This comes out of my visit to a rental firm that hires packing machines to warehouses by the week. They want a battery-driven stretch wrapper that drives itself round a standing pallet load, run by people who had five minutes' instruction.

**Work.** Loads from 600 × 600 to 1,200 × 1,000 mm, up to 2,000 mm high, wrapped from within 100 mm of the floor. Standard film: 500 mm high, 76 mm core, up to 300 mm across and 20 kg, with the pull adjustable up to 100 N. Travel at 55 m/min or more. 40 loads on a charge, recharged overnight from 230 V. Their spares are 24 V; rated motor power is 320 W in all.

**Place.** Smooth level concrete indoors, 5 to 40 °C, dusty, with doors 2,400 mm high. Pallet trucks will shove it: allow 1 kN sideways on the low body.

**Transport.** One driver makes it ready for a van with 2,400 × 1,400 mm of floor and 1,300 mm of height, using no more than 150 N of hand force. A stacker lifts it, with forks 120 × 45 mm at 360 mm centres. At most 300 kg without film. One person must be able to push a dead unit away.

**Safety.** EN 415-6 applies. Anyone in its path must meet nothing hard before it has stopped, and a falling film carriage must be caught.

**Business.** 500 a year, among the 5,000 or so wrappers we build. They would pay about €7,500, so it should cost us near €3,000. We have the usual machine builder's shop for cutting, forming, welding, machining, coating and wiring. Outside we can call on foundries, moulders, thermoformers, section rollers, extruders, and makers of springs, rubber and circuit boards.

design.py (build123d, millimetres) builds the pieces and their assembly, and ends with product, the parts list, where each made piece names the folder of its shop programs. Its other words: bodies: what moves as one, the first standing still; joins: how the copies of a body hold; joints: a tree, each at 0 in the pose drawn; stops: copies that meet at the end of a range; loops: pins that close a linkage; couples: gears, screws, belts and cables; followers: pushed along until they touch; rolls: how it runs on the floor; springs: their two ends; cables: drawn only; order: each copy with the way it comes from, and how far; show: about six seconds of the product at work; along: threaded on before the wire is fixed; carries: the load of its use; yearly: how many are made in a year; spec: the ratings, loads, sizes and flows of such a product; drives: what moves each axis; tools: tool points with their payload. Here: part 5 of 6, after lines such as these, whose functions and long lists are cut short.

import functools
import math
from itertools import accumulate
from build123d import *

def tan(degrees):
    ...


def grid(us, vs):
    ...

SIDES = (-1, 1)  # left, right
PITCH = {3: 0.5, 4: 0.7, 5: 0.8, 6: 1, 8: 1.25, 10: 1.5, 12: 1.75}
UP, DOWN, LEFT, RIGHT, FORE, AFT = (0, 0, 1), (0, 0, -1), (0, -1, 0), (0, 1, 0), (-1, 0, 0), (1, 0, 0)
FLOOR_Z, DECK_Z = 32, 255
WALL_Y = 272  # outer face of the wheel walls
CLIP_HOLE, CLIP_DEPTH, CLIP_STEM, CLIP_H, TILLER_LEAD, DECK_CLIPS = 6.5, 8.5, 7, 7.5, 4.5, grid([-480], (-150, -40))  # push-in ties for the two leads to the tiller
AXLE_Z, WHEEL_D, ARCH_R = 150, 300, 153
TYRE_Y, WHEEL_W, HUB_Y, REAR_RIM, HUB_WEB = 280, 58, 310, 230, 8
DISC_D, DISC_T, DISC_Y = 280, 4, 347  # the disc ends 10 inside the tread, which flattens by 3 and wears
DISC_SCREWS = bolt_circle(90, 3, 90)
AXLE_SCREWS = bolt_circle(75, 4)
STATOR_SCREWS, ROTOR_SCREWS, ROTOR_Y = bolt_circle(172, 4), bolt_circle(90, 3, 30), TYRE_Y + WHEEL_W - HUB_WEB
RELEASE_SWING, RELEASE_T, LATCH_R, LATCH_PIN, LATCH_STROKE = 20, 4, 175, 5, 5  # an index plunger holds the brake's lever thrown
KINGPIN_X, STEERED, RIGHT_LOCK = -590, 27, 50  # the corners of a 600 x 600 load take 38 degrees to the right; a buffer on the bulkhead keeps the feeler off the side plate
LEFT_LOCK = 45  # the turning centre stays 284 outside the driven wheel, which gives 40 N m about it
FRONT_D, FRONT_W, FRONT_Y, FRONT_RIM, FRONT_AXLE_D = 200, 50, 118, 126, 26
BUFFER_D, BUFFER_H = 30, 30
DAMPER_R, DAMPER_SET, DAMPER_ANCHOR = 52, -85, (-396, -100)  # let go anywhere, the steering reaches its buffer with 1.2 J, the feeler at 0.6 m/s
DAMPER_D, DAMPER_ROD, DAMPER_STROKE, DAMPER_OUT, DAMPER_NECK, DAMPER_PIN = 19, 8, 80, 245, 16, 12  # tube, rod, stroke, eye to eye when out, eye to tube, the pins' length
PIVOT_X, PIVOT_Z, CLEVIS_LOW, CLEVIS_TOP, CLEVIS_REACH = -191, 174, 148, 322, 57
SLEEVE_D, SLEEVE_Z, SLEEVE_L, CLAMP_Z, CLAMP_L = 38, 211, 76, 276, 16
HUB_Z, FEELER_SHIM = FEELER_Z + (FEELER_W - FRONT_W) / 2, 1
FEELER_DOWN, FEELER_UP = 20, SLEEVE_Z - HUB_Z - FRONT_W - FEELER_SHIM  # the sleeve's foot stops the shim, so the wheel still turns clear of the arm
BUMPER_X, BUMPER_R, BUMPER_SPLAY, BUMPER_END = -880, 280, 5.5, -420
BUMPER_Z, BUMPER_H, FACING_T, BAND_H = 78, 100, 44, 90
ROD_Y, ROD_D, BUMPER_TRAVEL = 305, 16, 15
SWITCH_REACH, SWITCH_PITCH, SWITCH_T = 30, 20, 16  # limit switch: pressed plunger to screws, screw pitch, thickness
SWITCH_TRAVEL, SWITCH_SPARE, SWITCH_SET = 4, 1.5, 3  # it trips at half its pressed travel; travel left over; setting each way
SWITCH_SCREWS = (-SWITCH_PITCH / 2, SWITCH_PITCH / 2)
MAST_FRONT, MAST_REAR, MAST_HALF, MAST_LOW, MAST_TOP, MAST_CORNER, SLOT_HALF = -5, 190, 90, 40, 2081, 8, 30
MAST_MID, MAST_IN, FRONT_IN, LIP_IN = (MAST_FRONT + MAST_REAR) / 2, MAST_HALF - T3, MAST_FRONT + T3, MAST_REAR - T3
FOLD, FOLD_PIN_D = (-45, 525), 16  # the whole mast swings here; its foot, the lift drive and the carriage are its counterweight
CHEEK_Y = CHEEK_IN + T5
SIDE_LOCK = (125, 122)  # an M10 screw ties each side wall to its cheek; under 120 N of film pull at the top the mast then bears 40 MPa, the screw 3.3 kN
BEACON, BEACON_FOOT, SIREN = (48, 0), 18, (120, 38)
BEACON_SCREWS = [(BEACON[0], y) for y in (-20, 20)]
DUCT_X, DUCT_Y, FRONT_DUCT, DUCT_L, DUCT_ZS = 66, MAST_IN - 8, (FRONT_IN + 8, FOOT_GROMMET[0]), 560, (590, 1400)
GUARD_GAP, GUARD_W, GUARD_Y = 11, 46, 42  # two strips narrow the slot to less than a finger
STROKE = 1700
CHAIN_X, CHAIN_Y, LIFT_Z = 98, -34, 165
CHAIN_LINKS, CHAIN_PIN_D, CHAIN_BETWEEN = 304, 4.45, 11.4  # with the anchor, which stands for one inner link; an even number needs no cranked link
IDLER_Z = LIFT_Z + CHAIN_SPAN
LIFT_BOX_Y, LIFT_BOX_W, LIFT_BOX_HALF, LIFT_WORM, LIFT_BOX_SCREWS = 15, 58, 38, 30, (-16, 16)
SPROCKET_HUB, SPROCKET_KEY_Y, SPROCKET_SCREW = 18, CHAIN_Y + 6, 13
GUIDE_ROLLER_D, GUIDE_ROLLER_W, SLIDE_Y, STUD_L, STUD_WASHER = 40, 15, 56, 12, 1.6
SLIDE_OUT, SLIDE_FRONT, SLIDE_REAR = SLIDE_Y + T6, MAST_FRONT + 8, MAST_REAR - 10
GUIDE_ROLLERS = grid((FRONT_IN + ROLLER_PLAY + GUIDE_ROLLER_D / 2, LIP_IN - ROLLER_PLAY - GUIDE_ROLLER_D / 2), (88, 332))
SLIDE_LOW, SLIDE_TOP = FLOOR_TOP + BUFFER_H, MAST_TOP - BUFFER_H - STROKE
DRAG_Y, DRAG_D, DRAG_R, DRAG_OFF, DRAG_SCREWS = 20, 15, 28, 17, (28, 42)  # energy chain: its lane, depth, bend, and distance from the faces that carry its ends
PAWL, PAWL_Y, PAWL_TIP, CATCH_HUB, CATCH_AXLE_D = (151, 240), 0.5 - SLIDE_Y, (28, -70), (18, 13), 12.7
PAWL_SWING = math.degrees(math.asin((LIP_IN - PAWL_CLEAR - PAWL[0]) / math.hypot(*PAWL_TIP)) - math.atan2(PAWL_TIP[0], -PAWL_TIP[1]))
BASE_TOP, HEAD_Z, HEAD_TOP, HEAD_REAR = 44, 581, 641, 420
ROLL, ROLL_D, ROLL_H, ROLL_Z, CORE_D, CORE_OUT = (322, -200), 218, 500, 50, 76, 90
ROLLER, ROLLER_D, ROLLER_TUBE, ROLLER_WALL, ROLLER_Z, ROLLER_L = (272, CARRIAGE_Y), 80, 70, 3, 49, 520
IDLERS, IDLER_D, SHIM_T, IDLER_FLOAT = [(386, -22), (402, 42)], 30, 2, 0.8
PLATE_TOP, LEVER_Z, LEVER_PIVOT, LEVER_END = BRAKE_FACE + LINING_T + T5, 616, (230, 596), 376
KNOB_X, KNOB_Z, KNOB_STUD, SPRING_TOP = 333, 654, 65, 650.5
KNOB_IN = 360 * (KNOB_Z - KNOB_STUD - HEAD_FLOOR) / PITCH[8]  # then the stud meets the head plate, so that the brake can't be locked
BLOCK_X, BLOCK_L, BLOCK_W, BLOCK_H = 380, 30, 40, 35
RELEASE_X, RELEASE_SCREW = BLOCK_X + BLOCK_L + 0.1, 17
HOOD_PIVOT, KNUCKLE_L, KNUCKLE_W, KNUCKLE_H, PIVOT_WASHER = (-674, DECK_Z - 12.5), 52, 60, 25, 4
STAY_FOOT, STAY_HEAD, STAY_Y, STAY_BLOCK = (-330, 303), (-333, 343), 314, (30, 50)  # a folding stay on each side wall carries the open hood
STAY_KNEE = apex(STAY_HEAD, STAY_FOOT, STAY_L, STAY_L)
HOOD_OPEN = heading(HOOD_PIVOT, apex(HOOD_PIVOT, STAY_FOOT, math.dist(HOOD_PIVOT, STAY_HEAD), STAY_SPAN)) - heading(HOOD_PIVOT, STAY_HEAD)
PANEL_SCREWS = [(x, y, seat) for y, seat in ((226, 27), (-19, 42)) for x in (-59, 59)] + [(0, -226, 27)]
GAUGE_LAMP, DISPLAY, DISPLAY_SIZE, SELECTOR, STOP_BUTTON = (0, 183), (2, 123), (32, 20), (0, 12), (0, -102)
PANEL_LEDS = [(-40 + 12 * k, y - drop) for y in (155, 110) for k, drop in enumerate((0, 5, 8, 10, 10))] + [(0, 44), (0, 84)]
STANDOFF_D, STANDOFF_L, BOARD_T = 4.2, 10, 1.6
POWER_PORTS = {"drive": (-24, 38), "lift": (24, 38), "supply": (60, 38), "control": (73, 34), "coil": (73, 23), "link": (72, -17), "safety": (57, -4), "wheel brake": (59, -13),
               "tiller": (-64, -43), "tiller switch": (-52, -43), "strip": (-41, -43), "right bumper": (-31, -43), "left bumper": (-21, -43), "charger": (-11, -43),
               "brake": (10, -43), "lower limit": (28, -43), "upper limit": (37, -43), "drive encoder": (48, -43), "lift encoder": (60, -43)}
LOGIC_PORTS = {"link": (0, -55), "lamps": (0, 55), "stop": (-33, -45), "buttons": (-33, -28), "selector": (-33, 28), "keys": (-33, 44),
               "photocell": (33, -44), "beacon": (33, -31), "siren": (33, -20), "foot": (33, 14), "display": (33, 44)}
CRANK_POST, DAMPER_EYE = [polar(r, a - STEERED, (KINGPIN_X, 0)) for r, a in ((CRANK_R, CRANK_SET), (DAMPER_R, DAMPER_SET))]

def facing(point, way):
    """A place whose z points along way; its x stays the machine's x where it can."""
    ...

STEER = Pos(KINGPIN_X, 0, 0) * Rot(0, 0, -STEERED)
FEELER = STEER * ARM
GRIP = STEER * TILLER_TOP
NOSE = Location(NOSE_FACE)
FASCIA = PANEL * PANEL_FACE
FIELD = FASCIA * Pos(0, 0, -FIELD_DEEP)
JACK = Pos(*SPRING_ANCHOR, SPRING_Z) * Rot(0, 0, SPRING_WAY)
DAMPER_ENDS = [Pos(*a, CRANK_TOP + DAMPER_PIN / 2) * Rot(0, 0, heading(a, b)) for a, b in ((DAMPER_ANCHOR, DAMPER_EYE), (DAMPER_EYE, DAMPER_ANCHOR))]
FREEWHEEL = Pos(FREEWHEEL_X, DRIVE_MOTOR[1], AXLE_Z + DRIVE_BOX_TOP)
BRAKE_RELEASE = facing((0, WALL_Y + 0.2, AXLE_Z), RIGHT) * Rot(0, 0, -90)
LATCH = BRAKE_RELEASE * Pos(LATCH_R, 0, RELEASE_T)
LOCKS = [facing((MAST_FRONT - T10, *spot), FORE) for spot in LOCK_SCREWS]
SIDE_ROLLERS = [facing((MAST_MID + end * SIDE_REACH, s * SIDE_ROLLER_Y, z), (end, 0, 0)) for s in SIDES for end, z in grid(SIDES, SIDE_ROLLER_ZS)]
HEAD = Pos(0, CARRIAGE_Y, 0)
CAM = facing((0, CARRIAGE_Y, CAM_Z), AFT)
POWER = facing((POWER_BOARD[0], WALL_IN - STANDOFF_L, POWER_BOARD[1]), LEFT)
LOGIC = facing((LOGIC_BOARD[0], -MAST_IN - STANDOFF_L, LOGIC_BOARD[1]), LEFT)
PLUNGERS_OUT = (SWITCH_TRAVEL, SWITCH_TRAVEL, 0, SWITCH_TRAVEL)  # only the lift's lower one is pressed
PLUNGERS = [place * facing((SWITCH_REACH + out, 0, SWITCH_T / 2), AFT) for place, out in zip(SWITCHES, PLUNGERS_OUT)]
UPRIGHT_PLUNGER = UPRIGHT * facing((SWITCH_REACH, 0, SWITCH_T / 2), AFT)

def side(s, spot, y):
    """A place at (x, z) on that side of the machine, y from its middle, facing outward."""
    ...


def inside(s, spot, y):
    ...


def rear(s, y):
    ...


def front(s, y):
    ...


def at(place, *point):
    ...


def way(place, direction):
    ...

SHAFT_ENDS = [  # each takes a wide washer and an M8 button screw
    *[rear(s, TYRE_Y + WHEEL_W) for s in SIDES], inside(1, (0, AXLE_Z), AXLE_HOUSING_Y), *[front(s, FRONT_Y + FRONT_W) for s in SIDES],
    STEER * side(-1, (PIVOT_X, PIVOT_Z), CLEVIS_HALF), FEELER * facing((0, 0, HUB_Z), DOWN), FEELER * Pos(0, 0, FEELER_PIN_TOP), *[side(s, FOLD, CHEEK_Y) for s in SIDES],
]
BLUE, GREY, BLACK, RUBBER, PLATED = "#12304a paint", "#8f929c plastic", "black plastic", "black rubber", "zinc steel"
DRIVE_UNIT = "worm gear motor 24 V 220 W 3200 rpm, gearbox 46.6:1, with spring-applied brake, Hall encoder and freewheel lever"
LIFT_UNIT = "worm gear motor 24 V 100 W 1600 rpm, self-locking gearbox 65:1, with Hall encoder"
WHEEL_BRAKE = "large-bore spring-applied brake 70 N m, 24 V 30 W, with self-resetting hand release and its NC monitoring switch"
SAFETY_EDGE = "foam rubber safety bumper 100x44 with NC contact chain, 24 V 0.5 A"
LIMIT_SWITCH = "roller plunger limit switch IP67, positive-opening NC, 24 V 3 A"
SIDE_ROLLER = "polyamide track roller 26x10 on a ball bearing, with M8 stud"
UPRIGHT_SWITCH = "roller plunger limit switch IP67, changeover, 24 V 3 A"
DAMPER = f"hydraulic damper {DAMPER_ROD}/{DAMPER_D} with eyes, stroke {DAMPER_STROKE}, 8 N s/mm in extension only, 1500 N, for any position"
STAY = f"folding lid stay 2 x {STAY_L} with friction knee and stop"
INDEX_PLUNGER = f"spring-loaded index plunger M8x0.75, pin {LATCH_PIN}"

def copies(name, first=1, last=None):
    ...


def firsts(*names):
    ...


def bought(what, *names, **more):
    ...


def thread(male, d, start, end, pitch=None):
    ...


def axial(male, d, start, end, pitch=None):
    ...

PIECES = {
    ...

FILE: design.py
    **bought("wide washer ISO 7093 M12", "Kingpin washer", finish=PLATED),
    **bought("shim washer DIN 988 12x18x2", "Idler shim", finish="steel"),
    **bought("shim washer DIN 988 20x28x1", "Feeler shim", finish="steel"),
    **bought("grooved pin with neck DIN 1469 4x18", "Pawl pin", finish="steel"),
    **bought("grooved pin with neck DIN 1469 4x25", "Spring pin", finish="steel"),
    **bought("parallel key DIN 6885 A 6x6x22", "Shaft key", finish="steel"),
    **bought("parallel key DIN 6885 A 5x5x22", "Lift key", finish="steel"),
    **bought("parallel key DIN 6885 A 4x4x12", "Brake key", finish="steel"),
    **bought("BEARING 6204", "Axle bearing outer", "Axle bearing inner", "Hub bearing outer", "Hub bearing inner"),
    **bought("ball bearing 6206-2RS", "Kingpin bearing outer", "Kingpin bearing inner", finish="steel"),
    **bought("BEARING 6001", "Cup bearing outer", "Cup bearing inner"),
    **bought("BEARING 6901", "Idler bearing outer", "Idler bearing inner"),
    **bought("flanged polymer bush 16x18x8.5", "Bumper bush", finish="dark grey plastic", material="PA6"),
    **bought("rubber buffer 30x30 with M8 stud", "Lift buffer", "Steering buffer", finish=RUBBER, material="rubber NR", grams=40, threads=axial(True, 8, 0, -8)),
    **bought("strain-relief grommet 14 for 5 mm plate", "Neck grommet", "Tiller grommet", finish=RUBBER, material="rubber EPDM"),
    **bought("rubber grommet 20 for 6 mm plate", "Wall grommet", finish=RUBBER, material="rubber EPDM"),
    **bought("strain-relief grommet 14 for 13 mm plate", "Bulkhead grommet", finish=RUBBER, material="rubber EPDM"),
    **bought("rubber grommet 32 for 3 mm sheet", "Panel grommet", "Foot grommet", finish=RUBBER, material="rubber EPDM"),
    **bought("split strain-relief grommet 32 for five cables, for 5 mm plate", "Loom grommet", finish=RUBBER, material="rubber EPDM"),
    **bought(f"cable tie with ribbed push-in foot for a {CLIP_HOLE} hole", "Loom tie", "Lead tie", finish=BLACK, material="PA6"),
    **bought("self-adhesive PVC trunking 25x16", "Cable duct", finish="grey plastic", material="PVC"),
    **bought("self-adhesive PVC trunking 10x10", "Carriage duct", finish="grey plastic", material="PVC"),
    **bought("self-adhesive PVC guide trough 22x25", "Guide trough", finish="grey plastic", material="PVC"),
    **bought(f"end bracket of an energy chain 17x{DRAG_D}, R {DRAG_R}, 49 links of 20", "Energy chain end", finish=BLACK, material="PA6"),
    **bought(SIDE_ROLLER, "Side roller", finish="white plastic", material="PA6", grams=12),
    **bought(SIDE_ROLLER, "Side roller stud", finish=PLATED, grams=12, threads=axial(True, 8, 0, -10)),
    **bought(DAMPER, "Damper tube", finish="black paint", material="steel", grams=140),
    **bought(DAMPER, "Damper rod", finish="chrome", material="steel", grams=65),
    **bought(STAY, "Lower stay", "Upper stay", finish=PLATED),
    **bought(INDEX_PLUNGER, "Latch body", finish=PLATED, threads=axial(True, 8, 0, -RELEASE_T, 0.75)),
    **bought(INDEX_PLUNGER, "Latch pin", finish=BLACK, material="steel", grams=10),

    **bought("drive wheel 300x52, steel boss with keyed bore 20", "Rear hub", finish="black paint", material="aluminium A356", grams=1600,
             threads=[thread(False, 4, (x, y, DISC_Y - TYRE_Y), (x, y, DISC_Y - TYRE_Y - 11)) for x, y in DISC_SCREWS]),
    **bought("drive wheel 300x52, steel boss with keyed bore 20", "Rear tyre", finish=RUBBER, material="rubber NR", grams=1750),
    **bought("rubber wheel 200x50 with seats for 6204", "Front hub", finish=BLACK, material="PA6"),
    **bought("rubber wheel 200x50 with seats for 6204", "Front tyre", finish=RUBBER, material="rubber NR"),
    **bought("cushion wheel 300x64 with seats for 6204", "Feeler hub", finish="#d8d8d4 plastic", material="PA6"),
    **bought("cushion wheel 300x64 with seats for 6204", "Feeler tyre", finish=RUBBER, material="rubber NR", grams=1800),
    **bought(DRIVE_UNIT, "Drive gearbox", finish="aluminium", material="aluminium A380", grams=2300, threads=[thread(False, 8, (x, 0, z), (x, 19, z)) for x, z in AXLE_SCREWS]),
    **bought(DRIVE_UNIT, "Drive output", finish="steel", grams=200),
    **bought(DRIVE_UNIT, "Drive motor", finish="black paint", material="steel", grams=3300),
    **bought(DRIVE_UNIT, "Drive brake", finish=PLATED, grams=900),
    **bought(DRIVE_UNIT, "Drive encoder", finish=BLACK, material="PA6", grams=70),
    **bought(DRIVE_UNIT, "Freewheel lever", finish=PLATED, grams=60),
    **bought(WHEEL_BRAKE, "Wheel brake", finish=PLATED, grams=4300),
    **bought(WHEEL_BRAKE, "Wheel brake rotor", finish="aluminium", grams=700, threads=[thread(False, 6, (*spot, 0), (*spot, -11)) for spot in ROTOR_SCREWS]),
    **bought(WHEEL_BRAKE, "Wheel brake release", finish=PLATED, grams=160, threads=[thread(False, 8, (LATCH_R, 0, RELEASE_T), (LATCH_R, 0, 0), 0.75)]),
    **bought(LIFT_UNIT, "Lift gearbox", finish="aluminium", material="aluminium A380", grams=1400,
             threads=[thread(False, 6, (x, 0, -LIFT_BOX_HALF), (x, 0, 14 - LIFT_BOX_HALF)) for x in LIFT_BOX_SCREWS]),
    **bought(LIFT_UNIT, "Lift encoder", finish=BLACK, material="PA6", grams=50),

    **bought(LIFT_UNIT, "Lift output", finish="steel", grams=170),
    **bought(LIFT_UNIT, "Lift motor", finish="black paint", material="steel", grams=1900),
    **bought("sprocket 08B-1, 15 teeth, keyed bore 20", "Lift sprocket", finish="steel", threads=[thread(False, 5, (22, 0, SPROCKET_SCREW), (12.8, 0, SPROCKET_SCREW))]),
    **bought("idler sprocket 08B-1, 15 teeth, with ball bearing", "Top sprocket", "Top sprocket bearing", finish="steel"),
    **bought(f"roller chain 08B-1, {CHAIN_LINKS - 3} links and two connecting links", "Chain", finish="blackened steel", grams=2700),
    **bought(SAFETY_EDGE, "Bumper facing", finish=RUBBER, material="foam", grams=1580),
    **bought(SAFETY_EDGE, "Contact strip", finish=RUBBER, material="rubber EPDM", grams=395),
    **bought("rubber roller sleeve 80x70x520", "Roller sleeve", finish=RUBBER, material="rubber NBR"),
    **bought("moulded brake lining 72x38x3, for 250 C", "Brake lining", finish="#5a4a3c plastic", material="phenolic laminate"),
    **bought("rubber grip 22x80", "Grip sleeve", finish=RUBBER, material="rubber EPDM"),
    **bought("ribbed tube plug 22 with a chromed cap", "Grip plug", finish="chrome", material="LDPE"),
    **bought("ribbed tube plug 50x30", "Tiller plug", finish=BLACK, material="LDPE"),
    **bought("ribbed tube plug 50x40", "Arm plug", finish=BLACK, material="LDPE"),
    **bought("snap-in blanking plug 16", "Cover plug", finish=BLACK, material="LDPE"),
    **bought(f"lobed knob 74 with stud M8x{KNOB_STUD}", "Brake knob", finish=BLACK, material="steel", grams=110, threads=axial(True, 8, 0, -KNOB_STUD)),
    **bought("hand knob 64, bore 12", "Release knob", finish="aluminium", material="aluminium 6061-T6", threads=[thread(False, 5, (14, 0, RELEASE_SCREW), (6, 0, RELEASE_SCREW))]),
    **bought("stretch film roll 500 mm on a 76 mm core", "Film core", finish="#8a7a66 plastic", material="card", grams=700, prop=True),
    **bought("stretch film roll 500 mm on a 76 mm core", "Film roll", finish="#dcdcd8 plastic", material="LDPE", grams=14200, prop=True),

    **bought("sealed lead-acid traction battery 12 V 60 Ah", "Battery", finish="dark grey plastic", material="PP", grams=21000),
    **bought("on-board charger 230 V to 24 V 8 A, earthed, with mains fuse and drive interlock", "Charger", finish="aluminium", grams=1500),
    **bought("battery disconnect plug and socket 50 A", "Battery plug", finish="red plastic", material="PC", grams=80),
    **bought("bolt-down fuse 40 A in its holder", "Fuse holder", finish=BLACK, material="PA6", grams=50),
    **bought("blade fuse 3 A in its holder", "Control fuse", finish=BLACK, material="PA6", grams=40),
    **bought("DC contactor 80 A with NC mirror contact, coil 24 V 7 W", "Contactor", finish=BLACK, material="PA6", grams=280),
    **bought("two-channel safety relay 24 V 2 W, force-guided contacts 4 A DC-13, feedback loop, 10 ms, with screw lugs", "Safety relay", finish="#d8b830 plastic", material="PA6", grams=190),
    **bought(LIMIT_SWITCH, "Limit switch", finish="#c8a818 plastic", material="PA6", grams=60, threads=[thread(False, 4, (0, v, 0), (0, v, SWITCH_T)) for v in SWITCH_SCREWS]),
    **bought(LIMIT_SWITCH, "Switch plunger", finish="steel", grams=5),
    **bought(UPRIGHT_SWITCH, "Tiller switch", finish=BLACK, material="PA6", grams=60),
    **bought(UPRIGHT_SWITCH, "Tiller plunger", finish="steel", grams=5),
    **bought("diffuse infrared photocell 24 V NPN", "Photocell", finish=BLACK, material="ABS", grams=45),
    **bought("self-adhesive safety contact cushion 14 mm, made to outline, NC contact chain, screened lead, 24 V 0.5 A", "Foot pad", finish=RUBBER, material="foam", grams=450),
    **bought("LED beacon 24 V 3 W", "Beacon base", finish=BLACK, material="ABS", grams=40,
             threads=[thread(False, 4, (x - BEACON[0], y, 0), (x - BEACON[0], y, 13)) for x, y in BEACON_SCREWS]),
    **bought("LED beacon 24 V 3 W", "Beacon lens", finish="#e04a1c plastic", material="PC", grams=50),
    **bought("panel siren 22 mm, 24 V 20 mA", "Siren", finish=BLACK, material="PA6", grams=20, threads=axial(True, 22, 0, -26, 1.5)),
    **bought("snap-in push button 16 mm, 24 V 2 A", "Tiller button", finish="chrome", material="PA6", grams=12),
    **bought("green push button 22 mm, 24 V 2 A", "Start button", finish="#2f6b45 plastic", material="PA6", grams=30, threads=axial(True, 22, 0, -36, 1.5)),
    **bought("white lit push button 22 mm, 24 V 2 A", "Power button", finish="white plastic", material="PA6", grams=30, threads=axial(True, 22, 0, -36, 1.5)),
    **bought("blue push button 22 mm, 24 V 2 A", "Reset button", finish="#4a5a8c plastic", material="PA6", grams=30, threads=axial(True, 22, 0, -36, 1.5)),
    **bought("emergency stop mushroom button 22 mm, two NC, 24 V 3 A", "Stop button", finish="#c8281e plastic", material="PA6", grams=55, threads=axial(True, 22, 0, -42, 1.5)),
    **bought("yellow backing ring 52", "Stop ring", finish="#d8b830 plastic", material="PVC"),
    **bought("ring nut M22x1.5", "Button nut", "Siren nut", finish=BLACK, material="PA6", threads=axial(False, 22, 0, 5, 1.5)),
    **bought("rotary encoder with detents, 5 V", "Selector", finish="steel", grams=10, threads=axial(True, 9, 0, 8, 0.75)),
    **bought("rotary encoder with detents, 5 V", "Selector shaft", finish="steel", grams=3),
    **bought("panel nut M9x0.75", "Selector nut", finish=PLATED, threads=axial(False, 9, 0, 2, 0.75)),
    **bought("push-on knob 52 for a knurled 6 mm shaft", "Selector knob", finish="#7c8088 plastic", material="ABS", grams=18),
    **bought("self-adhesive membrane key, round 27", "Round key", finish="#1c8c98 plastic", material="PET"),
    **bought("self-adhesive membrane key 37x28", "Square key", finish="#1c8c98 plastic", material="PET"),
    **bought("two-digit red LED display module, serial, 5 V", "Display", finish="#b0184a plastic", material="PC", grams=8),
    **bought("flat LED indicator 5 V 20 mA", "Battery lamp", finish="white plastic", material="PC"),
    **bought("wired panel LED 5 mm, 5 V 5 mA", "Panel LED", finish="dark grey plastic", material="PC"),
}

BODIES = {
    "frame": [],
    "drive wheel": firsts("Drive shaft", "Axle spacer", "Drive output", "Draw washer", "Draw screw", "Shaft key", "Rear hub", "Rear tyre", "Wheel disc", "End washer", "End screw")
    + ["Shaft key-3"] + copies("Axle bearing inner", 1, 2) + copies("Disc screw", 1, 3),
    "idle wheel": ["Stub axle-1", "Axle spacer-2", "Shaft key-2", "Rear hub-2", "Rear tyre-2", "Wheel disc-2", "Wheel brake rotor-1"] + copies("End washer", 2, 3) + copies("End screw", 2, 3)
    + copies("Axle bearing inner", 3, 4) + copies("Disc screw", 4, 6) + copies("Rotor screw", 1, 3),
    "freewheel": ["Freewheel lever-1"],
    "brake release": firsts("Wheel brake release", "Latch body"),
    "release latch": ["Latch pin-1"],
    "steering": firsts("Steering yoke", "Kingpin", "Front axle", "Cross pin", "Steering crank", "Kingpin washer", "Kingpin screw", "Feeler root", "Feeler arm",
                       "Feeler sleeve", "Tiller spring", "Spring post", "Post washer", "Post screw") + copies("Drawbar lug", 1, 2) + copies("Tiller bush", 1, 2)
    + copies("Kingpin bearing inner", 1, 2) + copies("Hub bearing inner", 1, 4) + copies("End washer", 4, 5) + copies("End screw", 4, 5) + copies("Arm screw", 1, 3)
    + copies("Arm nut", 1, 3) + copies("Arm plug", 1, 2) + copies("Hub spacer", 1, 2) + copies("Tiller switch screw", 1, 2)
    + firsts("Kingpin spacer", "Crank shim", "Tiller switch", "Lead tie") + ["Damper screw-2", "Loom tie-3"],
    "damper tube": ["Damper tube-1"],
    "damper rod": ["Damper rod-1"],
    "tiller plunger": ["Tiller plunger-1"],
    **{name: [f"Front hub-{k}", f"Front tyre-{k}", *copies("Hub bearing outer", 2 * k - 1, 2 * k)] for k, name in ((1, "left front wheel"), (2, "right front wheel"))},
    "tiller": firsts("Tiller", "Clevis web", "Tiller pin", "Grip bar", "Tiller plug", "Tiller foot", "Tiller grommet") + copies("Clevis cheek", 1, 2) + ["Cross pin-2", "End washer-6", "End screw-6"]
    + copies("Grip sleeve", 1, 2) + copies("Grip plug", 1, 2) + copies("Tiller button", 1, 2),
    "feeler clamp": ["Clamp screw-1"],
    "feeler pin": firsts("Feeler pin", "Feeler shim", "Feeler collar", "Collar screw") + ["Hub spacer-3"] + copies("Hub bearing inner", 5, 6) + copies("End washer", 7, 8) + copies("End screw", 7, 8),
    "feeler wheel": firsts("Feeler hub", "Feeler tyre") + copies("Hub bearing outer", 5, 6),
    "bumper": firsts("Bumper band", "Bumper facing", "Contact strip") + copies("Band screw", 1, 4)
    + [copy for name in ("Bumper rod", "Bumper foot", "Bumper clamp", "Bumper striker", "Striker screw") for copy in copies(name, 1, 2)],
    "hood": firsts("Hood", "Hood hinge", "Hood backing", "Hood pivot", "Pivot nut") + copies("Hood screw", 1, 4) + copies("Pivot washer", 1, 2)
    + copies("Stay block", 1, 2) + copies("Stay insert", 1, 2) + copies("Stay screw", 3, 4),
    **{f"{arm} stay {k}": [f"{arm.title()} stay-{k}"] for arm in ("lower", "upper") for k in (1, 2)},
    "mast": firsts("Mast", "Mast hinge", "Mast cap", "Beacon base", "Beacon lens", "Siren", "Siren nut", "Panel grommet", "Foot grommet", "Chain", "Chain tensioner", "Top sprocket bearing",
                   "Top sprocket screw", "Top sprocket washer", "Hinge backing", "Mast rack", "Panel shell", "Chin screw", "Battery lamp", "Display", "Selector", "Selector nut",
                   "Start button", "Power button", "Reset button", "Stop ring", "Stop button", "Logic board", "Lift gearbox", "Lift encoder", "Lift motor", "Torque bracket",
                   "Energy chain end", "Guide trough")
    + ["Lift buffer-2", "Buffer nut-2"] + [f"{name}-{k}" for name in ("Bearing cup", "Cup bearing outer") for k in (1, 4)] + copies("Cup screw", 1, 3) + copies("Cup screw", 10, 12)
    + copies("Limit switch", 3, 4) + copies("Switch screw", 5, 8) + copies("Switch washer", 5, 8) + copies("Guard nut", 1, 6) + copies("Guard screw", 1, 12) + copies("Rack screw", 1, 8)
    + [copy for name in ("Mast guard", "Tension screw", "Tension nut", "Cap washer", "Cap screw", "Cap bolt washer", "Cap bolt", "Beacon screw", "Upper panel screw", "Lower panel screw",
                         "Round key", "Square key", "Lift box screw", "Bracket screw", "Energy chain stud", "Energy chain nut", "Side lock nut") for copy in copies(name, 1, 2)]
    + [copy for name in ("Hinge screw", "Cable duct", "Button nut", "Standoff", "Board screw") for copy in copies(name, 1, 4)]
    + copies("Panel post", 1, len(PANEL_SCREWS)) + copies("Panel LED", 1, len(PANEL_LEDS)),
    **{f"plunger {k}": [f"Switch plunger-{k}"] for k in range(1, 5)},
    "left lock": ["Lock screw-1"],
    "right lock": ["Lock screw-2"],
    **{f"side lock {k}": [f"Side lock screw-{k}"] for k in (1, 2)},
    "selector": firsts("Selector shaft", "Selector knob"),
    "lift sprocket": firsts("Lift shaft", "Lift output", "Lift key", "Lift sprocket", "Sprocket screw", "Lift spacer", "Cup bearing inner") + ["Shaft key-4", "Cup bearing inner-4"],
    "top sprocket": ["Top sprocket-1"],
    "carriage": firsts("Slide web", "Slide tie", "Switch ramp", "Catch axle", "Foot pad", "Carriage duct", "Pawl stop", "Catch stop", "Spring pin", "Catch spring", "Carriage back", "Carriage base",
                       "Head plate", "Head cover", "Cover plug", "Lever pin", "Brake spring", "Knob nut", "Cam block", "Photocell", "Roll spindle", "Spindle washer", "Spindle stud", "Spindle screw")
    + [copy for name in ("Slide side", "Slide neck", "Neck flange", "Neck grommet", "Catch screw", "Ramp screw", "Cover screw", "Block screw", "Idler axle", "Photocell screw",
                         "Catch washer", "Energy chain screw", "Idler shim") for copy in copies(name, 1, 2)]
    + [copy for name in ("Neck screw", "Head screw", "Idler bearing inner", "Idler screw") for copy in copies(name, 1, 4)]
    + [copy for name in ("Roller stud", "Stud washer", "Stud nut", "Roller lug", "Side roller stud", "Side roller nut") for copy in copies(name, 1, 8)]
    + copies("Bearing cup", 2, 3) + copies("Cup bearing outer", 2, 3) + copies("Cup screw", 4, 9) + ["Energy chain end-2"],
    **{f"{kind} roller {k}": [f"{kind.title()} roller-{k}"] for kind in ("guide", "side") for k in range(1, 9)},
    "catch": firsts("Catch pawl", "Catch hub", "Catch crank", "Chain anchor", "Pawl pin"),
    "brake roller": firsts("Roller tube", "Roller sleeve", "Roller foot", "Roller head", "Brake disc", "Brake key", "Disc set screw") + copies("Cup bearing inner", 2, 3),
    "brake lever": firsts("Brake lever", "Setting screw", "Setting nut", "Pressure plate", "Brake lining") + copies("Brake peg", 1, 2),
    "brake knob": firsts("Brake knob", "Spring cup"),
    "release": firsts("Release cam", "Release knob", "Release screw"),
    **{f"idler {k}": [f"Idler-{k}", *copies("Idler bearing outer", 2 * k - 1, 2 * k)] for k in (1, 2)},
    "film roll": firsts("Spool foot", "Spool tube", "Spool head", "Film core", "Film roll"),
}


def joined(how, one, *others):
    return [[other, one, how] for other in others]


JOINS = [  # welds are MIG fillets
    *joined("weld", "Chassis tub-1", "Bulkhead-1", *copies("Wheel wall", 1, 2), *copies("Mast cheek", 1, 2), *copies("Fork channel", 1, 2)),
    *[join for k in (1, 2) for join in joined("weld", f"Rear wall-{k}", f"Wheel wall-{k}", f"Mast cheek-{k}", f"Side tail-{k}")],
    *joined("weld", "Bulkhead-1", "Deck-1", *copies("Wheel wall", 1, 2), *copies("Bumper guide", 1, 2)),
    *joined("weld", "Battery tray-1", *copies("Fork channel", 1, 2)),
    *joined("weld", "Deck-1", "Hood knuckle-1", "Spring rack-1", "Steering stop-1", "Damper post-1", *copies("Stay lug", 1, 2)),
    *joined("weld", "Wheel wall-2", "Release quadrant-1"),
    *joined("weld", "Mast seat-1", *copies("Mast cheek", 1, 2)),
    *[join for piece in ("Side brace", "Switch bridge") for k in (1, 2) for join in joined("weld", f"{piece}-{k}", f"Wheel wall-{k}", "Chassis tub-1")],
    *[[f"{piece}-{k}", f"{seat}-{k}", "weld"] for piece, seat in (("Fold stop", "Mast cheek"), ("Cheek boss", "Mast cheek"), ("Bumper rod", "Bumper foot"), ("Neck flange", "Slide neck")) for k in (1, 2)],
    *joined("weld", "Steering yoke-1", "Kingpin-1", "Front axle-1", *copies("Drawbar lug", 1, 2)),
    *joined("weld", "Cross pin-1", *copies("Drawbar lug", 1, 2)),
    *[join for cheek in copies("Clevis cheek", 1, 2) for join in joined("weld", cheek, "Clevis web-1", "Tiller-1", "Cross pin-2")],
    *joined("weld", "Tiller-1", "Grip bar-1", "Tiller foot-1"),
    *joined("weld", "Feeler arm-1", "Feeler root-1", "Feeler sleeve-1"),
    *joined("weld", "Catch hub-1", "Catch pawl-1", "Chain anchor-1", "Catch crank-1"),
    *joined("weld", "Head plate-1", "Knob nut-1"),
    *joined("weld", "Slide web-1", *copies("Slide neck", 1, 2), *copies("Slide side", 1, 2)),
    *joined("weld", "Slide side-1", "Catch stop-1"),
    *[join for k in (1, 2) for join in joined("weld", f"Slide side-{k}", "Slide tie-1", *copies("Roller lug", 4 * k - 3, 4 * k))],
    *joined("weld", "Carriage base-1", "Carriage back-1"),
    *[join for seat, ring, first in (("Axle housing-1", "Axle bearing outer", 1), ("Axle housing-2", "Axle bearing outer", 3), ("Drive shaft-1", "Axle bearing inner", 1),
                                     ("Stub axle-1", "Axle bearing inner", 3), ("Kingpin housing-1", "Kingpin bearing outer", 1),
                                     ("Front hub-1", "Hub bearing outer", 1), ("Front hub-2", "Hub bearing outer", 3), ("Feeler hub-1", "Hub bearing outer", 5),
                                     ("Idler-1", "Idler bearing outer", 1), ("Idler-2", "Idler bearing outer", 3)) for join in joined("press", seat, *copies(ring, first, first + 1))],
    *[[f"Cup bearing outer-{k}", f"Bearing cup-{k}", "press"] for k in (1, 2, 3, 4)],
    *[[f"Cup bearing inner-{k}", shaft, "press"] for k, shaft in enumerate(firsts("Lift shaft", "Roller foot", "Roller head", "Lift shaft"), 1)],
    *[[f"Tiller bush-{k}", f"Drawbar lug-{k}", "press"] for k in (1, 2)],
    *[join for k in (1, 2) for join in joined("press", f"Bumper guide-{k}", f"Bumper bush-{k}", f"Bumper bush-{k + 2}")],
    # Self-clinching nuts and posts are pressed in until the sheet flows into their undercut, which isn't drawn
    *joined("press", "Battery tray-1", *copies("Tray nut", 1, 2)),
    *joined("press", "Mast-1", *copies("Energy chain stud", 1, 2), *copies("Side lock nut", 1, 2), *copies("Guard nut", 1, 6), *copies("Standoff", 1, 4), *copies("Panel post", 1, len(PANEL_SCREWS))),
    *joined("press", "Electrics plate-1", *copies("Standoff", 5, 10), *copies("Switchgear nut", 1, 8)),
    *joined("press", "Grip bar-1", *copies("Grip sleeve", 1, 2), *copies("Grip plug", 1, 2)),
    *joined("press", "Tiller-1", "Tiller plug-1"),
    *[[tie, seat, "press"] for tie, seat in zip([*copies("Loom tie", 1, 3), "Lead tie-1"], ("Deck-1", "Deck-1", "Front axle-1", "Drawbar lug-2"))],
    *[[f"Stay insert-{k}", f"Stay block-{k}", "press"] for k in (1, 2)],
    *joined("press", "Feeler arm-1", *copies("Arm plug", 1, 2)),
    *[[pin, seat, "press"] for pin, seat in (("Pawl pin-1", "Catch crank-1"), ("Spring pin-1", "Slide side-2"))],
    *joined("press", "Roller tube-1", "Roller foot-1", "Roller head-1"),
    *joined("press", "Spool tube-1", "Spool foot-1", "Spool head-1"),
    *joined("press", "Selector shaft-1", "Selector knob-1"),
    *joined("snap", "Head cover-1", "Cover plug-1"),
    *joined("snap", "Tiller-1", *copies("Tiller button", 1, 2)),
    *joined("glue", "Bumper band-1", "Bumper facing-1"),
    *joined("glue", "Roller tube-1", "Roller sleeve-1"),
    *joined("glue", "Pressure plate-1", "Brake lining-1"),
    *joined("glue", "Carriage base-1", "Foot pad-1"),
    *joined("glue", "Carriage back-1", "Carriage duct-1"),
    *joined("glue", "Mast-1", "Guide trough-1", *copies("Cable duct", 1, 4)),
    *joined("glue", "Hood-1", "Hood backing-1", *copies("Stay block", 1, 2)),
    *joined("glue", "Panel shell-1", "Battery lamp-1", "Display-1", *copies("Round key", 1, 2), *copies("Square key", 1, 2), *copies("Panel LED", 1, len(PANEL_LEDS))),
    *joined("rests", "Spool foot-1", "Film core-1"),  # the roll turns the spool by its weight alone, and lifts off
]


def joint(name, kind, on, place, moves=None, **more):
    """The joint's axis is the place's z."""
    return {"name": name, "type": kind, "on": on, "moves": moves or name, "at": at(place, 0, 0, 0), "axis": way(place, UP), **more}


LOCK_OUT, DAMPER_SPARE = 21 * 360, DAMPER_OUT - math.dist(DAMPER_ANCHOR, DAMPER_EYE)
UNLOCKED = dict.fromkeys(("left lock", "right lock", "side lock 1", "side lock 2"), LOCK_OUT)
JOINTS = [
    joint("drive wheel", "hinge", "frame", rear(-1, WALL_Y)),
    joint("idle wheel", "hinge", "frame", inside(1, (0, AXLE_Z), WALL_Y)),
    joint("freewheel", "hinge", "frame", FREEWHEEL, range=[0, 90], holds_by=["Freewheel lever-1", "Drive gearbox-1"]),  # with both levers thrown, the dead machine can be pushed
    joint("brake release", "hinge", "frame", BRAKE_RELEASE, range=[0, RELEASE_SWING], after={"release latch": LATCH_STROKE}, holds_by=["Latch pin-1", "Release quadrant-1"]),
    joint("release latch", "slide", "brake release", LATCH, range=[0, LATCH_STROKE]),
    joint("steering", "hinge", "frame", STEER * Pos(0, 0, DECK_Z), range=[STEERED - RIGHT_LOCK, STEERED + LEFT_LOCK], holds_by="load"),
    joint("damper tube", "hinge", "frame", DAMPER_ENDS[0]),
    joint("damper rod", "slide", "damper tube", DAMPER_ENDS[0] * facing((0, 0, 0), AFT), range=[DAMPER_SPARE - DAMPER_STROKE, DAMPER_SPARE]),
    joint("left front wheel", "hinge", "steering", front(-1, FRONT_Y)),
    joint("right front wheel", "hinge", "steering", front(-1, -FRONT_Y)),
    joint("tiller", "hinge", "steering", STEER * side(-1, (PIVOT_X, PIVOT_Z), 0), range=[0, 90]),
    joint("tiller plunger", "slide", "steering", UPRIGHT_PLUNGER, range=[-SWITCH_SPARE, SWITCH_TRAVEL]),
    joint("feeler clamp", "screw", "steering", FEELER * facing((0, 0, CLAMP_Z), FORE), pitch=PITCH[8], range=[0, 360]),  # one turn frees the pin; it can be screwed right out
    joint("feeler height", "slide", "steering", FEELER * Pos(0, 0, SLEEVE_Z), "feeler pin", range=[-FEELER_DOWN, FEELER_UP], after={"feeler clamp": 360},
          holds_by=["Clamp screw-1", "Feeler pin-1"]),
    joint("feeler wheel", "hinge", "feeler pin", FEELER * Pos(0, 0, HUB_Z)),
    joint("bumper", "slide", "frame", facing((BUMPER_END, 0, BUMPER_Z), AFT), range=[0, BUMPER_TRAVEL]),  # beyond the rods' travel the hoop itself gives way
    joint("hood", "hinge", "frame", side(-1, HOOD_PIVOT, 0), range=[0, HOOD_OPEN], after={"tiller": 90}),
    *[joint(f"{arm} stay {k}", "hinge", on, side(s, spot, STAY_Y)) for k, s in enumerate(SIDES, 1)
      for arm, on, spot in (("lower", "frame", STAY_FOOT), ("upper", f"lower stay {k}", STAY_KNEE))],
    joint("mast fold", "hinge", "frame", side(-1, FOLD, 0), "mast", range=[0, 90], after={**UNLOCKED, "tiller": 90}),  # for shipping, with the carriage down
    *[joint(name, "screw", "mast", place, pitch=PITCH[8], range=[0, LOCK_OUT], comes_out=True) for place, name in zip(LOCKS, ("left lock", "right lock"))],
    *[joint(f"side lock {k}", "screw", "mast", side(s, SIDE_LOCK, CHEEK_Y), pitch=PITCH[10], range=[0, LOCK_OUT], comes_out=True) for k, s in enumerate(SIDES, 1)],
    *[joint(f"plunger {k}", "slide", on, place, range=[-SWITCH_SPARE - out, SWITCH_TRAVEL - out])
      for k, (on, place, out) in enumerate(zip(("frame", "frame", "mast", "mast"), PLUNGERS, PLUNGERS_OUT), 1)],
    joint("selector", "hinge", "mast", FASCIA * Pos(*SELECTOR)),
    joint("lift sprocket", "hinge", "mast", side(-1, (CHAIN_X, LIFT_Z), -CHAIN_Y)),
    joint("top sprocket", "hinge", "mast", side(-1, (CHAIN_X, IDLER_Z), -CHAIN_Y)),
    joint("lift", "slide", "mast", Pos(MAST_MID, 0, SLIDE_LOW), "carriage", range=[0, STROKE]),
    *[joint(f"guide roller {k}", "hinge", "carriage", side(s, spot, SLIDE_OUT)) for k, (s, spot) in enumerate(grid(SIDES, GUIDE_ROLLERS), 1)],
    *[joint(f"side roller {k}", "hinge", "carriage", place) for k, place in enumerate(SIDE_ROLLERS, 1)],
    joint("catch", "hinge", "carriage", side(-1, PAWL, SLIDE_Y), range=[0, PAWL_SWING], holds_by="load"),
    joint("brake roller", "hinge", "carriage", Pos(*ROLLER, ROLLER_Z)),
    joint("brake lever", "hinge", "carriage", HEAD * side(-1, LEVER_PIVOT, 0), range=[0, 1]),
    joint("brake knob", "screw", "carriage", HEAD * Pos(KNOB_X, 0, KNOB_Z), pitch=PITCH[8], range=[-KNOB_IN, 7 * 360 - KNOB_IN]),  # the seven turns that set the film's pull; it can be screwed right out
    joint("release", "hinge", "carriage", CAM * Pos(0, 0, BLOCK_X)),
    *[joint(f"idler {k}", "hinge", "carriage", Pos(*spot, BASE_TOP)) for k, spot in enumerate(IDLERS, 1)],
    joint("film roll", "hinge", "carriage", Pos(*ROLL, BASE_TOP)),
]

STOPS = [{"joint": name, "at": value, "between": pair} for name, value, *pair in (
    ("steering", STEERED - RIGHT_LOCK, "Feeler root-1", "Steering buffer-1"), ("steering", STEERED + LEFT_LOCK, "Steering crank-1", "Steering stop-1"),
    ("tiller", 0, "Cross pin-2", "Drawbar lug-1"), ("tiller", 90, "Clevis web-1", "Drawbar lug-1"),
    ("feeler height", -FEELER_DOWN, "Feeler collar-1", "Feeler sleeve-1"), ("feeler height", FEELER_UP, "Feeler shim-1", "Feeler sleeve-1"),
    ("bumper", 0, "Bumper striker-1", "Bumper bush-3"), ("bumper", BUMPER_TRAVEL, "Bumper rod-1", "Bumper bush-1"),
    ("hood", 0, "Hood-1", "Chassis tub-1"), ("hood", HOOD_OPEN, "Upper stay-1", "Lower stay-1"),
    ("mast fold", 0, "Mast-1", "Mast seat-1"), ("mast fold", 90, "Mast hinge-1", "Fold stop-1"),
    ("lift", 0, "Slide neck-1", "Lift buffer-1"), ("lift", STROKE, "Slide neck-2", "Lift buffer-2"),
    ("catch", 0, "Catch pawl-1", "Pawl stop-1"), ("catch", PAWL_SWING, "Catch pawl-1", "Catch stop-1"),
    ("brake lever", 0, "Brake lining-1", "Brake disc-1"), ("brake knob", -KNOB_IN, "Brake knob-1", "Head plate-1"))]


def put(what, direction=UP, travel=60):
    return {"put": [what] if isinstance(what, str) else what, "from": direction, "travel": travel}


def bring(what, *moves):
    """Several straight moves, listed from the piece's place outward: (direction, length)."""
    return {"put": [what] if isinstance(what, str) else what, "path": [[length * v for v in direction] for direction, length in moves]}


def one_by_one(direction, travel, *steps):
    return [put(what, direction, travel) for what in steps]


def group(name, *steps):
    return {"group": name, "steps": list(steps)}


def bearing(name, k):
    return [f"{name} bearing outer-{k}", f"{name} bearing inner-{k}"]


def switch_unit(k):
    return [f"Limit switch-{k}", f"Switch plunger-{k}"]


def shaft_end(k):
    return one_by_one(way(SHAFT_ENDS[k - 1], UP), 40, f"End washer-{k}", f"End screw-{k}")


def hub_group(name, wheel, k, out):
    return group(name, put(wheel), put(bearing("Hub", 2 * k - 1), [-v for v in out]), *one_by_one(out, 60, f"Hub spacer-{k}", bearing("Hub", 2 * k)))


PORT, STARBOARD, AHEAD = way(STEER, LEFT), way(STEER, RIGHT), way(STEER, FORE)
OUTWARD = {1: LEFT, 2: RIGHT}
INWARD = {1: RIGHT, 2: LEFT}
ORDER = [
    # Chassis weldment
    group("tray", put("Battery tray-1"), put(copies("Tray nut", 1, 2), DOWN)),
    *one_by_one(UP, 550, "Chassis tub-1", copies("Fork channel", 1, 2), "@tray", copies("Mast cheek", 1, 2), "Bulkhead-1"),
    put(copies("Bumper guide", 1, 2), FORE, 120),
    *one_by_one(UP, 550, copies("Wheel wall", 1, 2), [*copies("Side brace", 1, 2), *copies("Switch bridge", 1, 2), *copies("Fold stop", 1, 2), "Mast seat-1"],
                [*copies("Cheek boss", 1, 2), "Release quadrant-1"]),
    put(copies("Rear wall", 1, 2), AFT),
    *[put(f"Side tail-{k}", OUTWARD[k]) for k in (1, 2)],
    *one_by_one(UP, 320, "Deck-1", [*firsts("Spring rack", "Steering stop", "Damper post"), *copies("Stay lug", 1, 2)]),
    put("Hood knuckle-1", FORE),
    *[put(f"Wall grommet-{k}", OUTWARD[k], 30) for k in (1, 2)],
    put("Loom grommet-1", RIGHT, 270),
    bring(copies("Bulkhead grommet", 1, 3), (AFT, 80), (UP, 180)),
    put("Steering buffer-1", FORE, 280),
    put(copies("Loom tie", 1, 2), DOWN, 220),
    put("Lift buffer-1", UP, 550),
    put("Buffer nut-1", DOWN),

    # Steering, feeler and tiller
    group("kingpin housing", put("Kingpin housing-1"), put(bearing("Kingpin", 1), DOWN), put("Kingpin spacer-1"), put(bearing("Kingpin", 2))),
    *one_by_one(UP, 60, "@kingpin housing", copies("Housing screw", 1, 4)),
    group("feeler arm", *one_by_one(UP, 100, *firsts("Feeler root", "Feeler arm", "Feeler sleeve")), put("Arm plug-1", way(FEELER, FORE)), put("Arm plug-2", way(FEELER, AFT))),
    hub_group("left front wheel", ["Front hub-1", "Front tyre-1"], 1, PORT),
    hub_group("right front wheel", ["Front hub-2", "Front tyre-2"], 2, STARBOARD),
    group("drawbar", put("Cross pin-1"), put("Drawbar lug-1", PORT), put("Drawbar lug-2", STARBOARD)),
    group("steering", put("Steering yoke-1"), put("Kingpin-1"), put("@drawbar", DOWN, 150), put("Front axle-1", PORT, 300),
          put("Tiller bush-1", PORT), put("Tiller bush-2", STARBOARD), *one_by_one(UP, 100, "@feeler arm", copies("Arm screw", 1, 3)), bring(copies("Arm nut", 1, 3), (DOWN, 30), (way(STEER, AFT), 150)),
          bring("Loom tie-3", (UP, 12), (way(STEER, AFT), 150)), bring("Lead tie-1", (PORT, CLIP_STEM + 0.5), (DOWN, 110)),
          *one_by_one(STARBOARD, 160, firsts("Tiller switch", "Tiller plunger"), copies("Tiller switch screw", 1, 2)),
          put("@left front wheel", PORT), *shaft_end(4), put("@right front wheel", STARBOARD), *shaft_end(5)),
    put("@steering", DOWN, 380),
    *one_by_one(UP, 60, *firsts("Crank shim", "Steering crank", "Kingpin washer", "Kingpin screw", "Spring post", "Post washer", "Post screw")),
    *one_by_one(UP, 80, firsts("Damper tube", "Damper rod"), copies("Damper screw", 1, 2)),
    group("eye bolt", put("Eye bolt-1"), put("Eye bolt lock nut-1", way(JACK, AFT), 100)),
    put("@eye bolt", way(JACK, FORE), 100),
    put("Steering spring-1", UP, 80),
    put("Eye bolt nut-1", way(JACK, AFT), 80),
    group("tiller", put("Tiller-1"), put("Tiller foot-1", DOWN), put("Clevis web-1", AHEAD), put("Clevis cheek-1", PORT), put("Clevis cheek-2", STARBOARD),
          put(["Cross pin-2", "Grip bar-1"], PORT, 200), put("Tiller plug-1", way(GRIP, AFT)), put("Tiller grommet-1", DOWN, 90),
          put(copies("Tiller button", 1, 2), way(GRIP, UP)), *one_by_one(PORT, 110, "Grip sleeve-1", "Grip plug-1"), *one_by_one(STARBOARD, 110, "Grip sleeve-2", "Grip plug-2")),
    hub_group("feeler wheel", ["Feeler hub-1", "Feeler tyre-1"], 3, UP),
    group("feeler", put("Feeler pin-1"), *one_by_one(DOWN, 80, "Feeler shim-1", "@feeler wheel"), *shaft_end(7)),
    put("@feeler", DOWN, 260),
    put("Feeler collar-1", UP, 100),
    put("Collar screw-1", way(FEELER, AFT), 20),
    *shaft_end(8),
    put("Clamp screw-1", way(FEELER, FORE)),

    # Bumper
    put(copies("Bumper bush", 1, 2), FORE, 30),
    put(copies("Bumper bush", 3, 4), AFT, 30),
    *[group(f"bumper rod {k}", put(f"Bumper foot-{k}"), put(f"Bumper rod-{k}", AFT)) for k in (1, 2)],
    group("bumper", put("Bumper band-1"), *one_by_one(UP, 120, copies("Bumper clamp", 1, 2), ["Bumper facing-1", "Contact strip-1"]),
          *one_by_one(AFT, 220, "@bumper rod 1", "@bumper rod 2", copies("Band screw", 1, 4), copies("Bumper spring", 1, 2))),
    put("@bumper", FORE, 420),
    *[bring(copies(name, 1, 2), (AFT, 200), (UP, 240)) for name in ("Bumper striker", "Striker screw")],
    *[put(switch_unit(k), UP, 200) for k in (1, 2)],
    *[bring(copies(name, 1, 4), (FORE, 30), (UP, 160)) for name in ("Switch washer", "Switch screw")],

    # Rear axle
    *[group(f"axle {k}", put(f"Axle housing-{k}"), put(bearing("Axle", 2 * k - 1), INWARD[k]), *one_by_one(OUTWARD[k], 120, f"Axle spacer-{k}", bearing("Axle", 2 * k), shaft), put(keys, AFT))
      for k, shaft, keys in ((1, "Drive shaft-1", ["Shaft key-1", "Shaft key-3"]), (2, "Stub axle-1", ["Shaft key-2"]))],
    *[put(f"@axle {k}", OUTWARD[k], 160) for k in (1, 2)],
    bring(firsts("Drive gearbox", "Drive output", "Drive encoder", "Drive motor", "Drive brake", "Freewheel lever"), (RIGHT, 65), (UP, 460)),
    *[put(copies("Axle screw", 4 * k - 3, 4 * k), OUTWARD[k], 110) for k in (1, 2)],
    put(copies("Axle nut", 1, 4), LEFT, 30),
    *one_by_one(RIGHT, 50, "Draw washer-1", "Draw screw-1"),
    *shaft_end(3),
    *one_by_one(RIGHT, 110, firsts("Wheel brake", "Wheel brake rotor", "Wheel brake release"), copies("Stator screw", 1, 4), firsts("Latch body", "Latch pin")),
    *[step for k in (1, 2) for step in (put([f"Rear hub-{k}", f"Rear tyre-{k}"], OUTWARD[k], 90), *shaft_end(k))],
    put(copies("Rotor screw", 1, 3), RIGHT, 30),
    *[step for k in (1, 2) for step in one_by_one(OUTWARD[k], 30, f"Wheel disc-{k}", copies("Disc screw", 3 * k - 2, 3 * k))],

    # Slide and mast, built up lying on trestles
    group("catch", put("Catch hub-1"), *one_by_one(LEFT, 60, "Chain anchor-1", "Catch pawl-1"), put("Catch crank-1"), put("Pawl pin-1", LEFT, 30)),
    group("slide", put("Slide web-1"), *one_by_one(AFT, 60, copies("Slide neck", 1, 2), copies("Neck flange", 1, 2)),
          *[step for k in (1, 2) for step in one_by_one(OUTWARD[k], 60, f"Slide side-{k}", copies("Roller lug", 4 * k - 3, 4 * k))], put(firsts("Slide tie", "Catch stop"), UP, 80),
          put("Neck grommet-1", FORE, 180), bring("@catch", (FORE, 4.2), (DOWN, 23), (FORE, 200)), put("Catch axle-1", RIGHT, 140), put("Pawl stop-1", RIGHT, 30),
          *[step for k in (1, 2) for step in one_by_one(OUTWARD[k], 60, f"Catch washer-{k}", f"Catch screw-{k}")],
          put(["Spring pin-1", "Switch ramp-1"], RIGHT), put(copies("Ramp screw", 1, 2), LEFT, 30), put("Catch spring-1", LEFT, 30),
          *[step for k, place in enumerate(SIDE_ROLLERS, 1) for step in (put([f"Side roller-{k}", f"Side roller stud-{k}"], way(place, UP), 30), put(f"Side roller nut-{k}", way(place, DOWN), 20))],
          *[step for k in (1, 2) for step in (*one_by_one(OUTWARD[k], 50, *[copies(name, 4 * k - 3, 4 * k) for name in ("Stud washer", "Guide roller", "Roller stud")]),
                                              *[bring(f"Stud nut-{n}", (INWARD[k], 15), (DOWN if n % 2 else UP, 60)) for n in range(4 * k - 3, 4 * k + 1)])],
          put("Energy chain end-2"), bring(copies("Energy chain screw", 1, 2), (AFT, 20), (UP, 60))),
    group("tensioner", put("Chain tensioner-1"), put(copies("Tension screw", 1, 2), DOWN, 100),
          *one_by_one(RIGHT, 60, ["Top sprocket-1", "Top sprocket bearing-1"], "Top sprocket washer-1", "Top sprocket screw-1")),
    group("cap", put("Mast cap-1"), put(["Beacon base-1", "Beacon lens-1"]), put("Siren-1"), put([*copies("Beacon screw", 1, 2), "Siren nut-1", "Lift buffer-2"], DOWN),
          put("@tensioner", DOWN), put(["Buffer nut-2", *copies("Tension nut", 1, 2)])),
    group("panel", put("Panel shell-1"), put(["Selector-1", "Selector shaft-1"], way(FASCIA, DOWN), 80),
          *one_by_one(way(FASCIA, UP), 70, [*firsts("Battery lamp", "Display", "Stop ring", "Start button", "Power button", "Reset button"), *copies("Round key", 1, 2),
                                            *copies("Square key", 1, 2), *copies("Panel LED", 1, len(PANEL_LEDS))], "Stop button-1", "Selector nut-1", "Selector knob-1"),
          put(copies("Button nut", 1, 4), way(FASCIA, DOWN), 80)),
    group("lift shaft", put("Lift shaft-1"), put(["Shaft key-4", "Lift key-1"], AFT, 20)),
    *[group(f"lift cup {k}", put(f"Bearing cup-{k}"), put(bearing("Cup", k), out, 20)) for k, out in ((1, LEFT), (4, RIGHT))],

    group("mast", put("Mast-1"), put([*copies("Standoff", 1, 4), *copies("Panel post", 1, len(PANEL_SCREWS))], RIGHT, 30),
          put([*copies("Guard nut", 1, 6), *copies("Energy chain stud", 1, 2)], FORE, 30),
          *[bring(f"Side lock nut-{k}", (INWARD[k], 20), (DOWN, 110)) for k in (1, 2)],
          put("Hinge backing-1", DOWN, 530), *one_by_one(FORE, 90, "Mast hinge-1", copies("Hinge screw", 1, 4), "Foot grommet-1"),
          bring("Mast rack-1", (RIGHT, GUARD_Y), (AFT, 60)), put(copies("Rack screw", 1, 8), AFT),
          bring(copies("Cable duct", 1, 2), (RIGHT, DUCT_Y), (AFT, 170)), bring("Guide trough-1", (LEFT, DRAG_Y), (AFT, 220)), put(copies("Cable duct", 3, 4), AFT, 220),
          bring(switch_unit(3), (LEFT, 10), (DOWN, 270)), *one_by_one(RIGHT, 30, copies("Switch washer", 5, 6), copies("Switch screw", 5, 6)),
          put("Lift sprocket-1", DOWN, 180), put(firsts("Lift gearbox", "Lift output", "Lift encoder", "Lift motor"), FORE, 170), put("@lift shaft", LEFT, 210),
          put("Lift spacer-1", RIGHT), put("Sprocket screw-1", AFT, 100),
          *[step for k, out in ((1, LEFT), (4, RIGHT)) for step in one_by_one(out, 30, f"@lift cup {k}", copies("Cup screw", 3 * k - 2, 3 * k))],
          *one_by_one(DOWN, 120, "Torque bracket-1", copies("Lift box screw", 1, 2)), put(copies("Bracket screw", 1, 2), FORE, 30),
          put("@slide", UP, MAST_TOP), bring("Energy chain end-1", (AFT, 30), (LEFT, DRAG_Y), (AFT, 190)), put(copies("Energy chain nut", 1, 2), AFT, 220),
          put(switch_unit(4), UP, 120), *one_by_one(RIGHT, 60, copies("Switch washer", 7, 8), copies("Switch screw", 7, 8)), put("@cap", UP, 150),
          *[step for k in (1, 2) for step in one_by_one(OUTWARD[k], 30, [f"Cap washer-{k}", f"Cap bolt washer-{k}"], [f"Cap screw-{k}", f"Cap bolt-{k}"])],
          {"put": ["Chain-1"], "in_place": "threaded"},
          *one_by_one(LEFT, 100, "Panel grommet-1", "Logic board-1", copies("Board screw", 1, 4), "@panel",
                      [*copies("Upper panel screw", 1, 2), *copies("Lower panel screw", 1, 2), "Chin screw-1"]),
          *[bring(f"Mast guard-{k}", (AFT, 4), (OUTWARD[k], 100)) for k in (1, 2)], put(copies("Guard screw", 1, 12), AFT)),
    bring("@mast", (UP, BUFFER_H + 5), (AFT, 400)),
    put("Fold pin-1", LEFT, 240),
    *shaft_end(9),
    *shaft_end(10),
    put(copies("Lock screw", 1, 2), FORE),
    *[bring(f"Side lock screw-{k}", (OUTWARD[k], 40), (UP, 200)) for k in (1, 2)],

    # Film carriage
    group("carriage frame", put("Carriage base-1"), *one_by_one(UP, 620, "Carriage back-1", "Bearing cup-2", bearing("Cup", 2), copies("Cup screw", 4, 6))),
    *one_by_one(AFT, 240, "@carriage frame", copies("Neck screw", 1, 4), ["Neck grommet-2", "Carriage duct-1"]),
    group("brake roller", put("Roller tube-1"), put("Roller foot-1", DOWN), put("Roller head-1"), put("Roller sleeve-1", UP, 580)),
    put("@brake roller", UP, 620),
    *[group(f"idler {k}", put(f"Idler-{k}"), put(bearing("Idler", 2 * k - 1), DOWN), put(f"Idler axle-{k}", UP, 560), put(bearing("Idler", 2 * k)),
            put(f"Idler shim-{k}", DOWN)) for k in (1, 2)],
    *one_by_one(UP, 620, "@idler 1", "@idler 2"),
    put(copies("Idler screw", 1, 2), DOWN),
    group("head", put("Head plate-1"), put("Knob nut-1")),
    put("@head", UP, 80),
    put(copies("Head screw", 1, 4), AFT, 220),
    *one_by_one(UP, 80, copies("Idler screw", 3, 4), "Bearing cup-3", bearing("Cup", 3), copies("Cup screw", 7, 9)),
    bring("Brake key-1", (AFT, 6), (UP, 60)),
    put("Brake disc-1"),
    put("Disc set screw-1", RIGHT),
    group("release", put("Cam block-1"), put("Release cam-1", FORE, 80)),
    *one_by_one(UP, 80, "@release", copies("Block screw", 1, 2)),
    group("pressure plate", put("Pressure plate-1"), put("Brake lining-1", DOWN)),
    group("brake lever", put("Brake lever-1"), put(copies("Brake peg", 1, 2), DOWN), put("Setting screw-1"), put("Setting nut-1")),
    *one_by_one(UP, 60, "@pressure plate", "@brake lever"),
    put("Lever pin-1", RIGHT, 130),
    put("Head cover-1", AFT, 240),
    *[put(f"Cover screw-{k}", OUTWARD[k], 30) for k in (1, 2)],
    *one_by_one(UP, 100, "Brake spring-1", "Spring cup-1", ["Cover plug-1", "Brake knob-1"]),
    put("Release knob-1", AFT),
    put("Release screw-1"),
    *one_by_one(RIGHT, 60, "Photocell-1", copies("Photocell screw", 1, 2)),
    *one_by_one(DOWN, 60, "Spindle stud-1", "Foot pad-1"),
    put("Roll spindle-1", UP, 620),
    group("spool", *one_by_one(UP, 60, *firsts("Spool foot", "Spool tube", "Spool head"))),
    *one_by_one(UP, 440, "@spool", "Spindle washer-1", "Spindle screw-1"),

    # Electrics, hood, tiller and film
    group("electrics", put("Electrics plate-1"), put([*copies("Standoff", 5, 10), *copies("Switchgear nut", 1, 8)], RIGHT),
          *one_by_one(LEFT, 70, firsts("Power board", "Battery plug", "Fuse holder", "Control fuse", "Contactor"), [*copies("Board screw", 5, 10), *copies("Switchgear screw", 1, 8)])),
    bring("@electrics", (LEFT, 10), (UP, 300)),
    *one_by_one(UP, 130, "Safety relay-1", copies("Relay screw", 1, 2)),
    bring("Charger-1", (RIGHT, 10), (UP, 300)),
    *[bring(copy, (RIGHT, 20), (UP, 260)) for copy in firsts("Earth lug", "Earth screw")],
    *[bring(copies("Wall screw", 4 * k - 3, 4 * k), (INWARD[k], 70), (UP, 260)) for k in (1, 2)],
    *one_by_one(UP, 260, copies("Tie rod", 1, 2), copies("Battery", 1, 2), "Battery clamp-1", copies("Tie nut", 1, 2)),
    group("hood", put("Hood-1"), put("Hood backing-1", way(NOSE, DOWN), 30), *one_by_one(way(NOSE, UP), 50, "Hood hinge-1", copies("Hood screw", 1, 4)),
          *[bring(what, (INWARD[k], 30), (DOWN, 140)) for k in (1, 2) for what in (f"Stay block-{k}", f"Stay insert-{k}", [f"Lower stay-{k}", f"Upper stay-{k}"], f"Stay screw-{k + 2}")]),
    bring("@hood", (UP, 310), (FORE, 800)),
    put(copies("Pivot washer", 1, 2), FORE, 260),
    put("Hood pivot-1", LEFT, 70),
    put("Pivot nut-1", RIGHT, 30),
    *[bring(f"Stay screw-{k}", (INWARD[k], 30), (UP, 70), (INWARD[k], 240), (AFT, 245), (UP, 220)) for k in (1, 2)],
    put("@tiller", UP, 200),
    put("Tiller pin-1", STARBOARD, 80),
    *shaft_end(6),
    put("Tiller spring-1", DOWN, 220),
    put(["Film core-1", "Film roll-1"], UP, 660),
]


def lead(d, *route, finish=RUBBER):
    """A cable through the route's corners, each rounded to five diameters if there is room, or to its own (x, y, z, r). A name puts the corners after it on that body."""
    body, corners = "frame", []
    for step in route:
        if isinstance(step, str):
            body = step
        else:
            corners.append((body, Vector(step[:3]), step[3] if len(step) > 3 else 5 * d))
    runs = [b[1] - a[1] for a, b in zip(corners, corners[1:])]
    room = [run.length / 2 if 0 < k < len(runs) - 1 else run.length for k, run in enumerate(runs)]
    through = [(*corners[0][:2], runs[0])]
    for k, (body, p, radius) in enumerate(corners[1:-1]):
        before, after = runs[k].normalized(), runs[k + 1].normalized()
        half = before.get_angle(after) / 2
        leg = radius * tan(half) if radius > 5 * d else min(radius * tan(half), room[k], room[k + 1])
        crest = p + (after - before).normalized() * leg * tan(half / 2)
        through += [(body, p - before * leg, before), (body, crest, before + after), (body, p + after * leg, after)]
    through = [a for a, b in zip(through, [*through[1:], corners[-1]]) if (a[1] - b[1]).length > 0.5] + [(*corners[-1][:2], runs[-1])]
    return {"d": d, "finish": finish, "through": [[body, tuple(p), tuple(onward.normalized())] for body, p, onward in through]}


def from_power(port, y, pole=0):
    """Out of a socket on the power board, as far as y."""
    x, face, z = at(POWER, *POWER_PORTS[port], BOARD_T)
    return (x + pole * TERMINAL_HALF, face, z), (x + pole * TERMINAL_HALF, y, z)


def along_channel(port, y, x):
    """From the power board down to the right fork channel, and along it as far as x."""
    socket, out = from_power(port, y)
    return socket, out, (out[0], y, LOOM_Z), (x, y, LOOM_Z)


def to_logic(port, high, dx=0, dy=0):
    """Down into a socket on the logic board."""
    x, y = LOGIC_PORTS[port]
    return at(LOGIC, x + dx, y + dy, high), at(LOGIC, x + dx, y + dy, BOARD_T)


def tails(spots, port, step):
    """The thin pairs on keys or lamps at (x, y, depth); step: from one's pins to the next."""
    return [lead(1, "mast", *[at(FIELD, x, y + s, -z) for z in (depth, 12)], *to_logic(port, 17, k * step[0], k * step[1] + s), finish=finish)
            for k, (x, y, depth) in enumerate(spots, -(len(spots) // 2)) for s, finish in ((0.6, RED), (-0.6, RUBBER))]
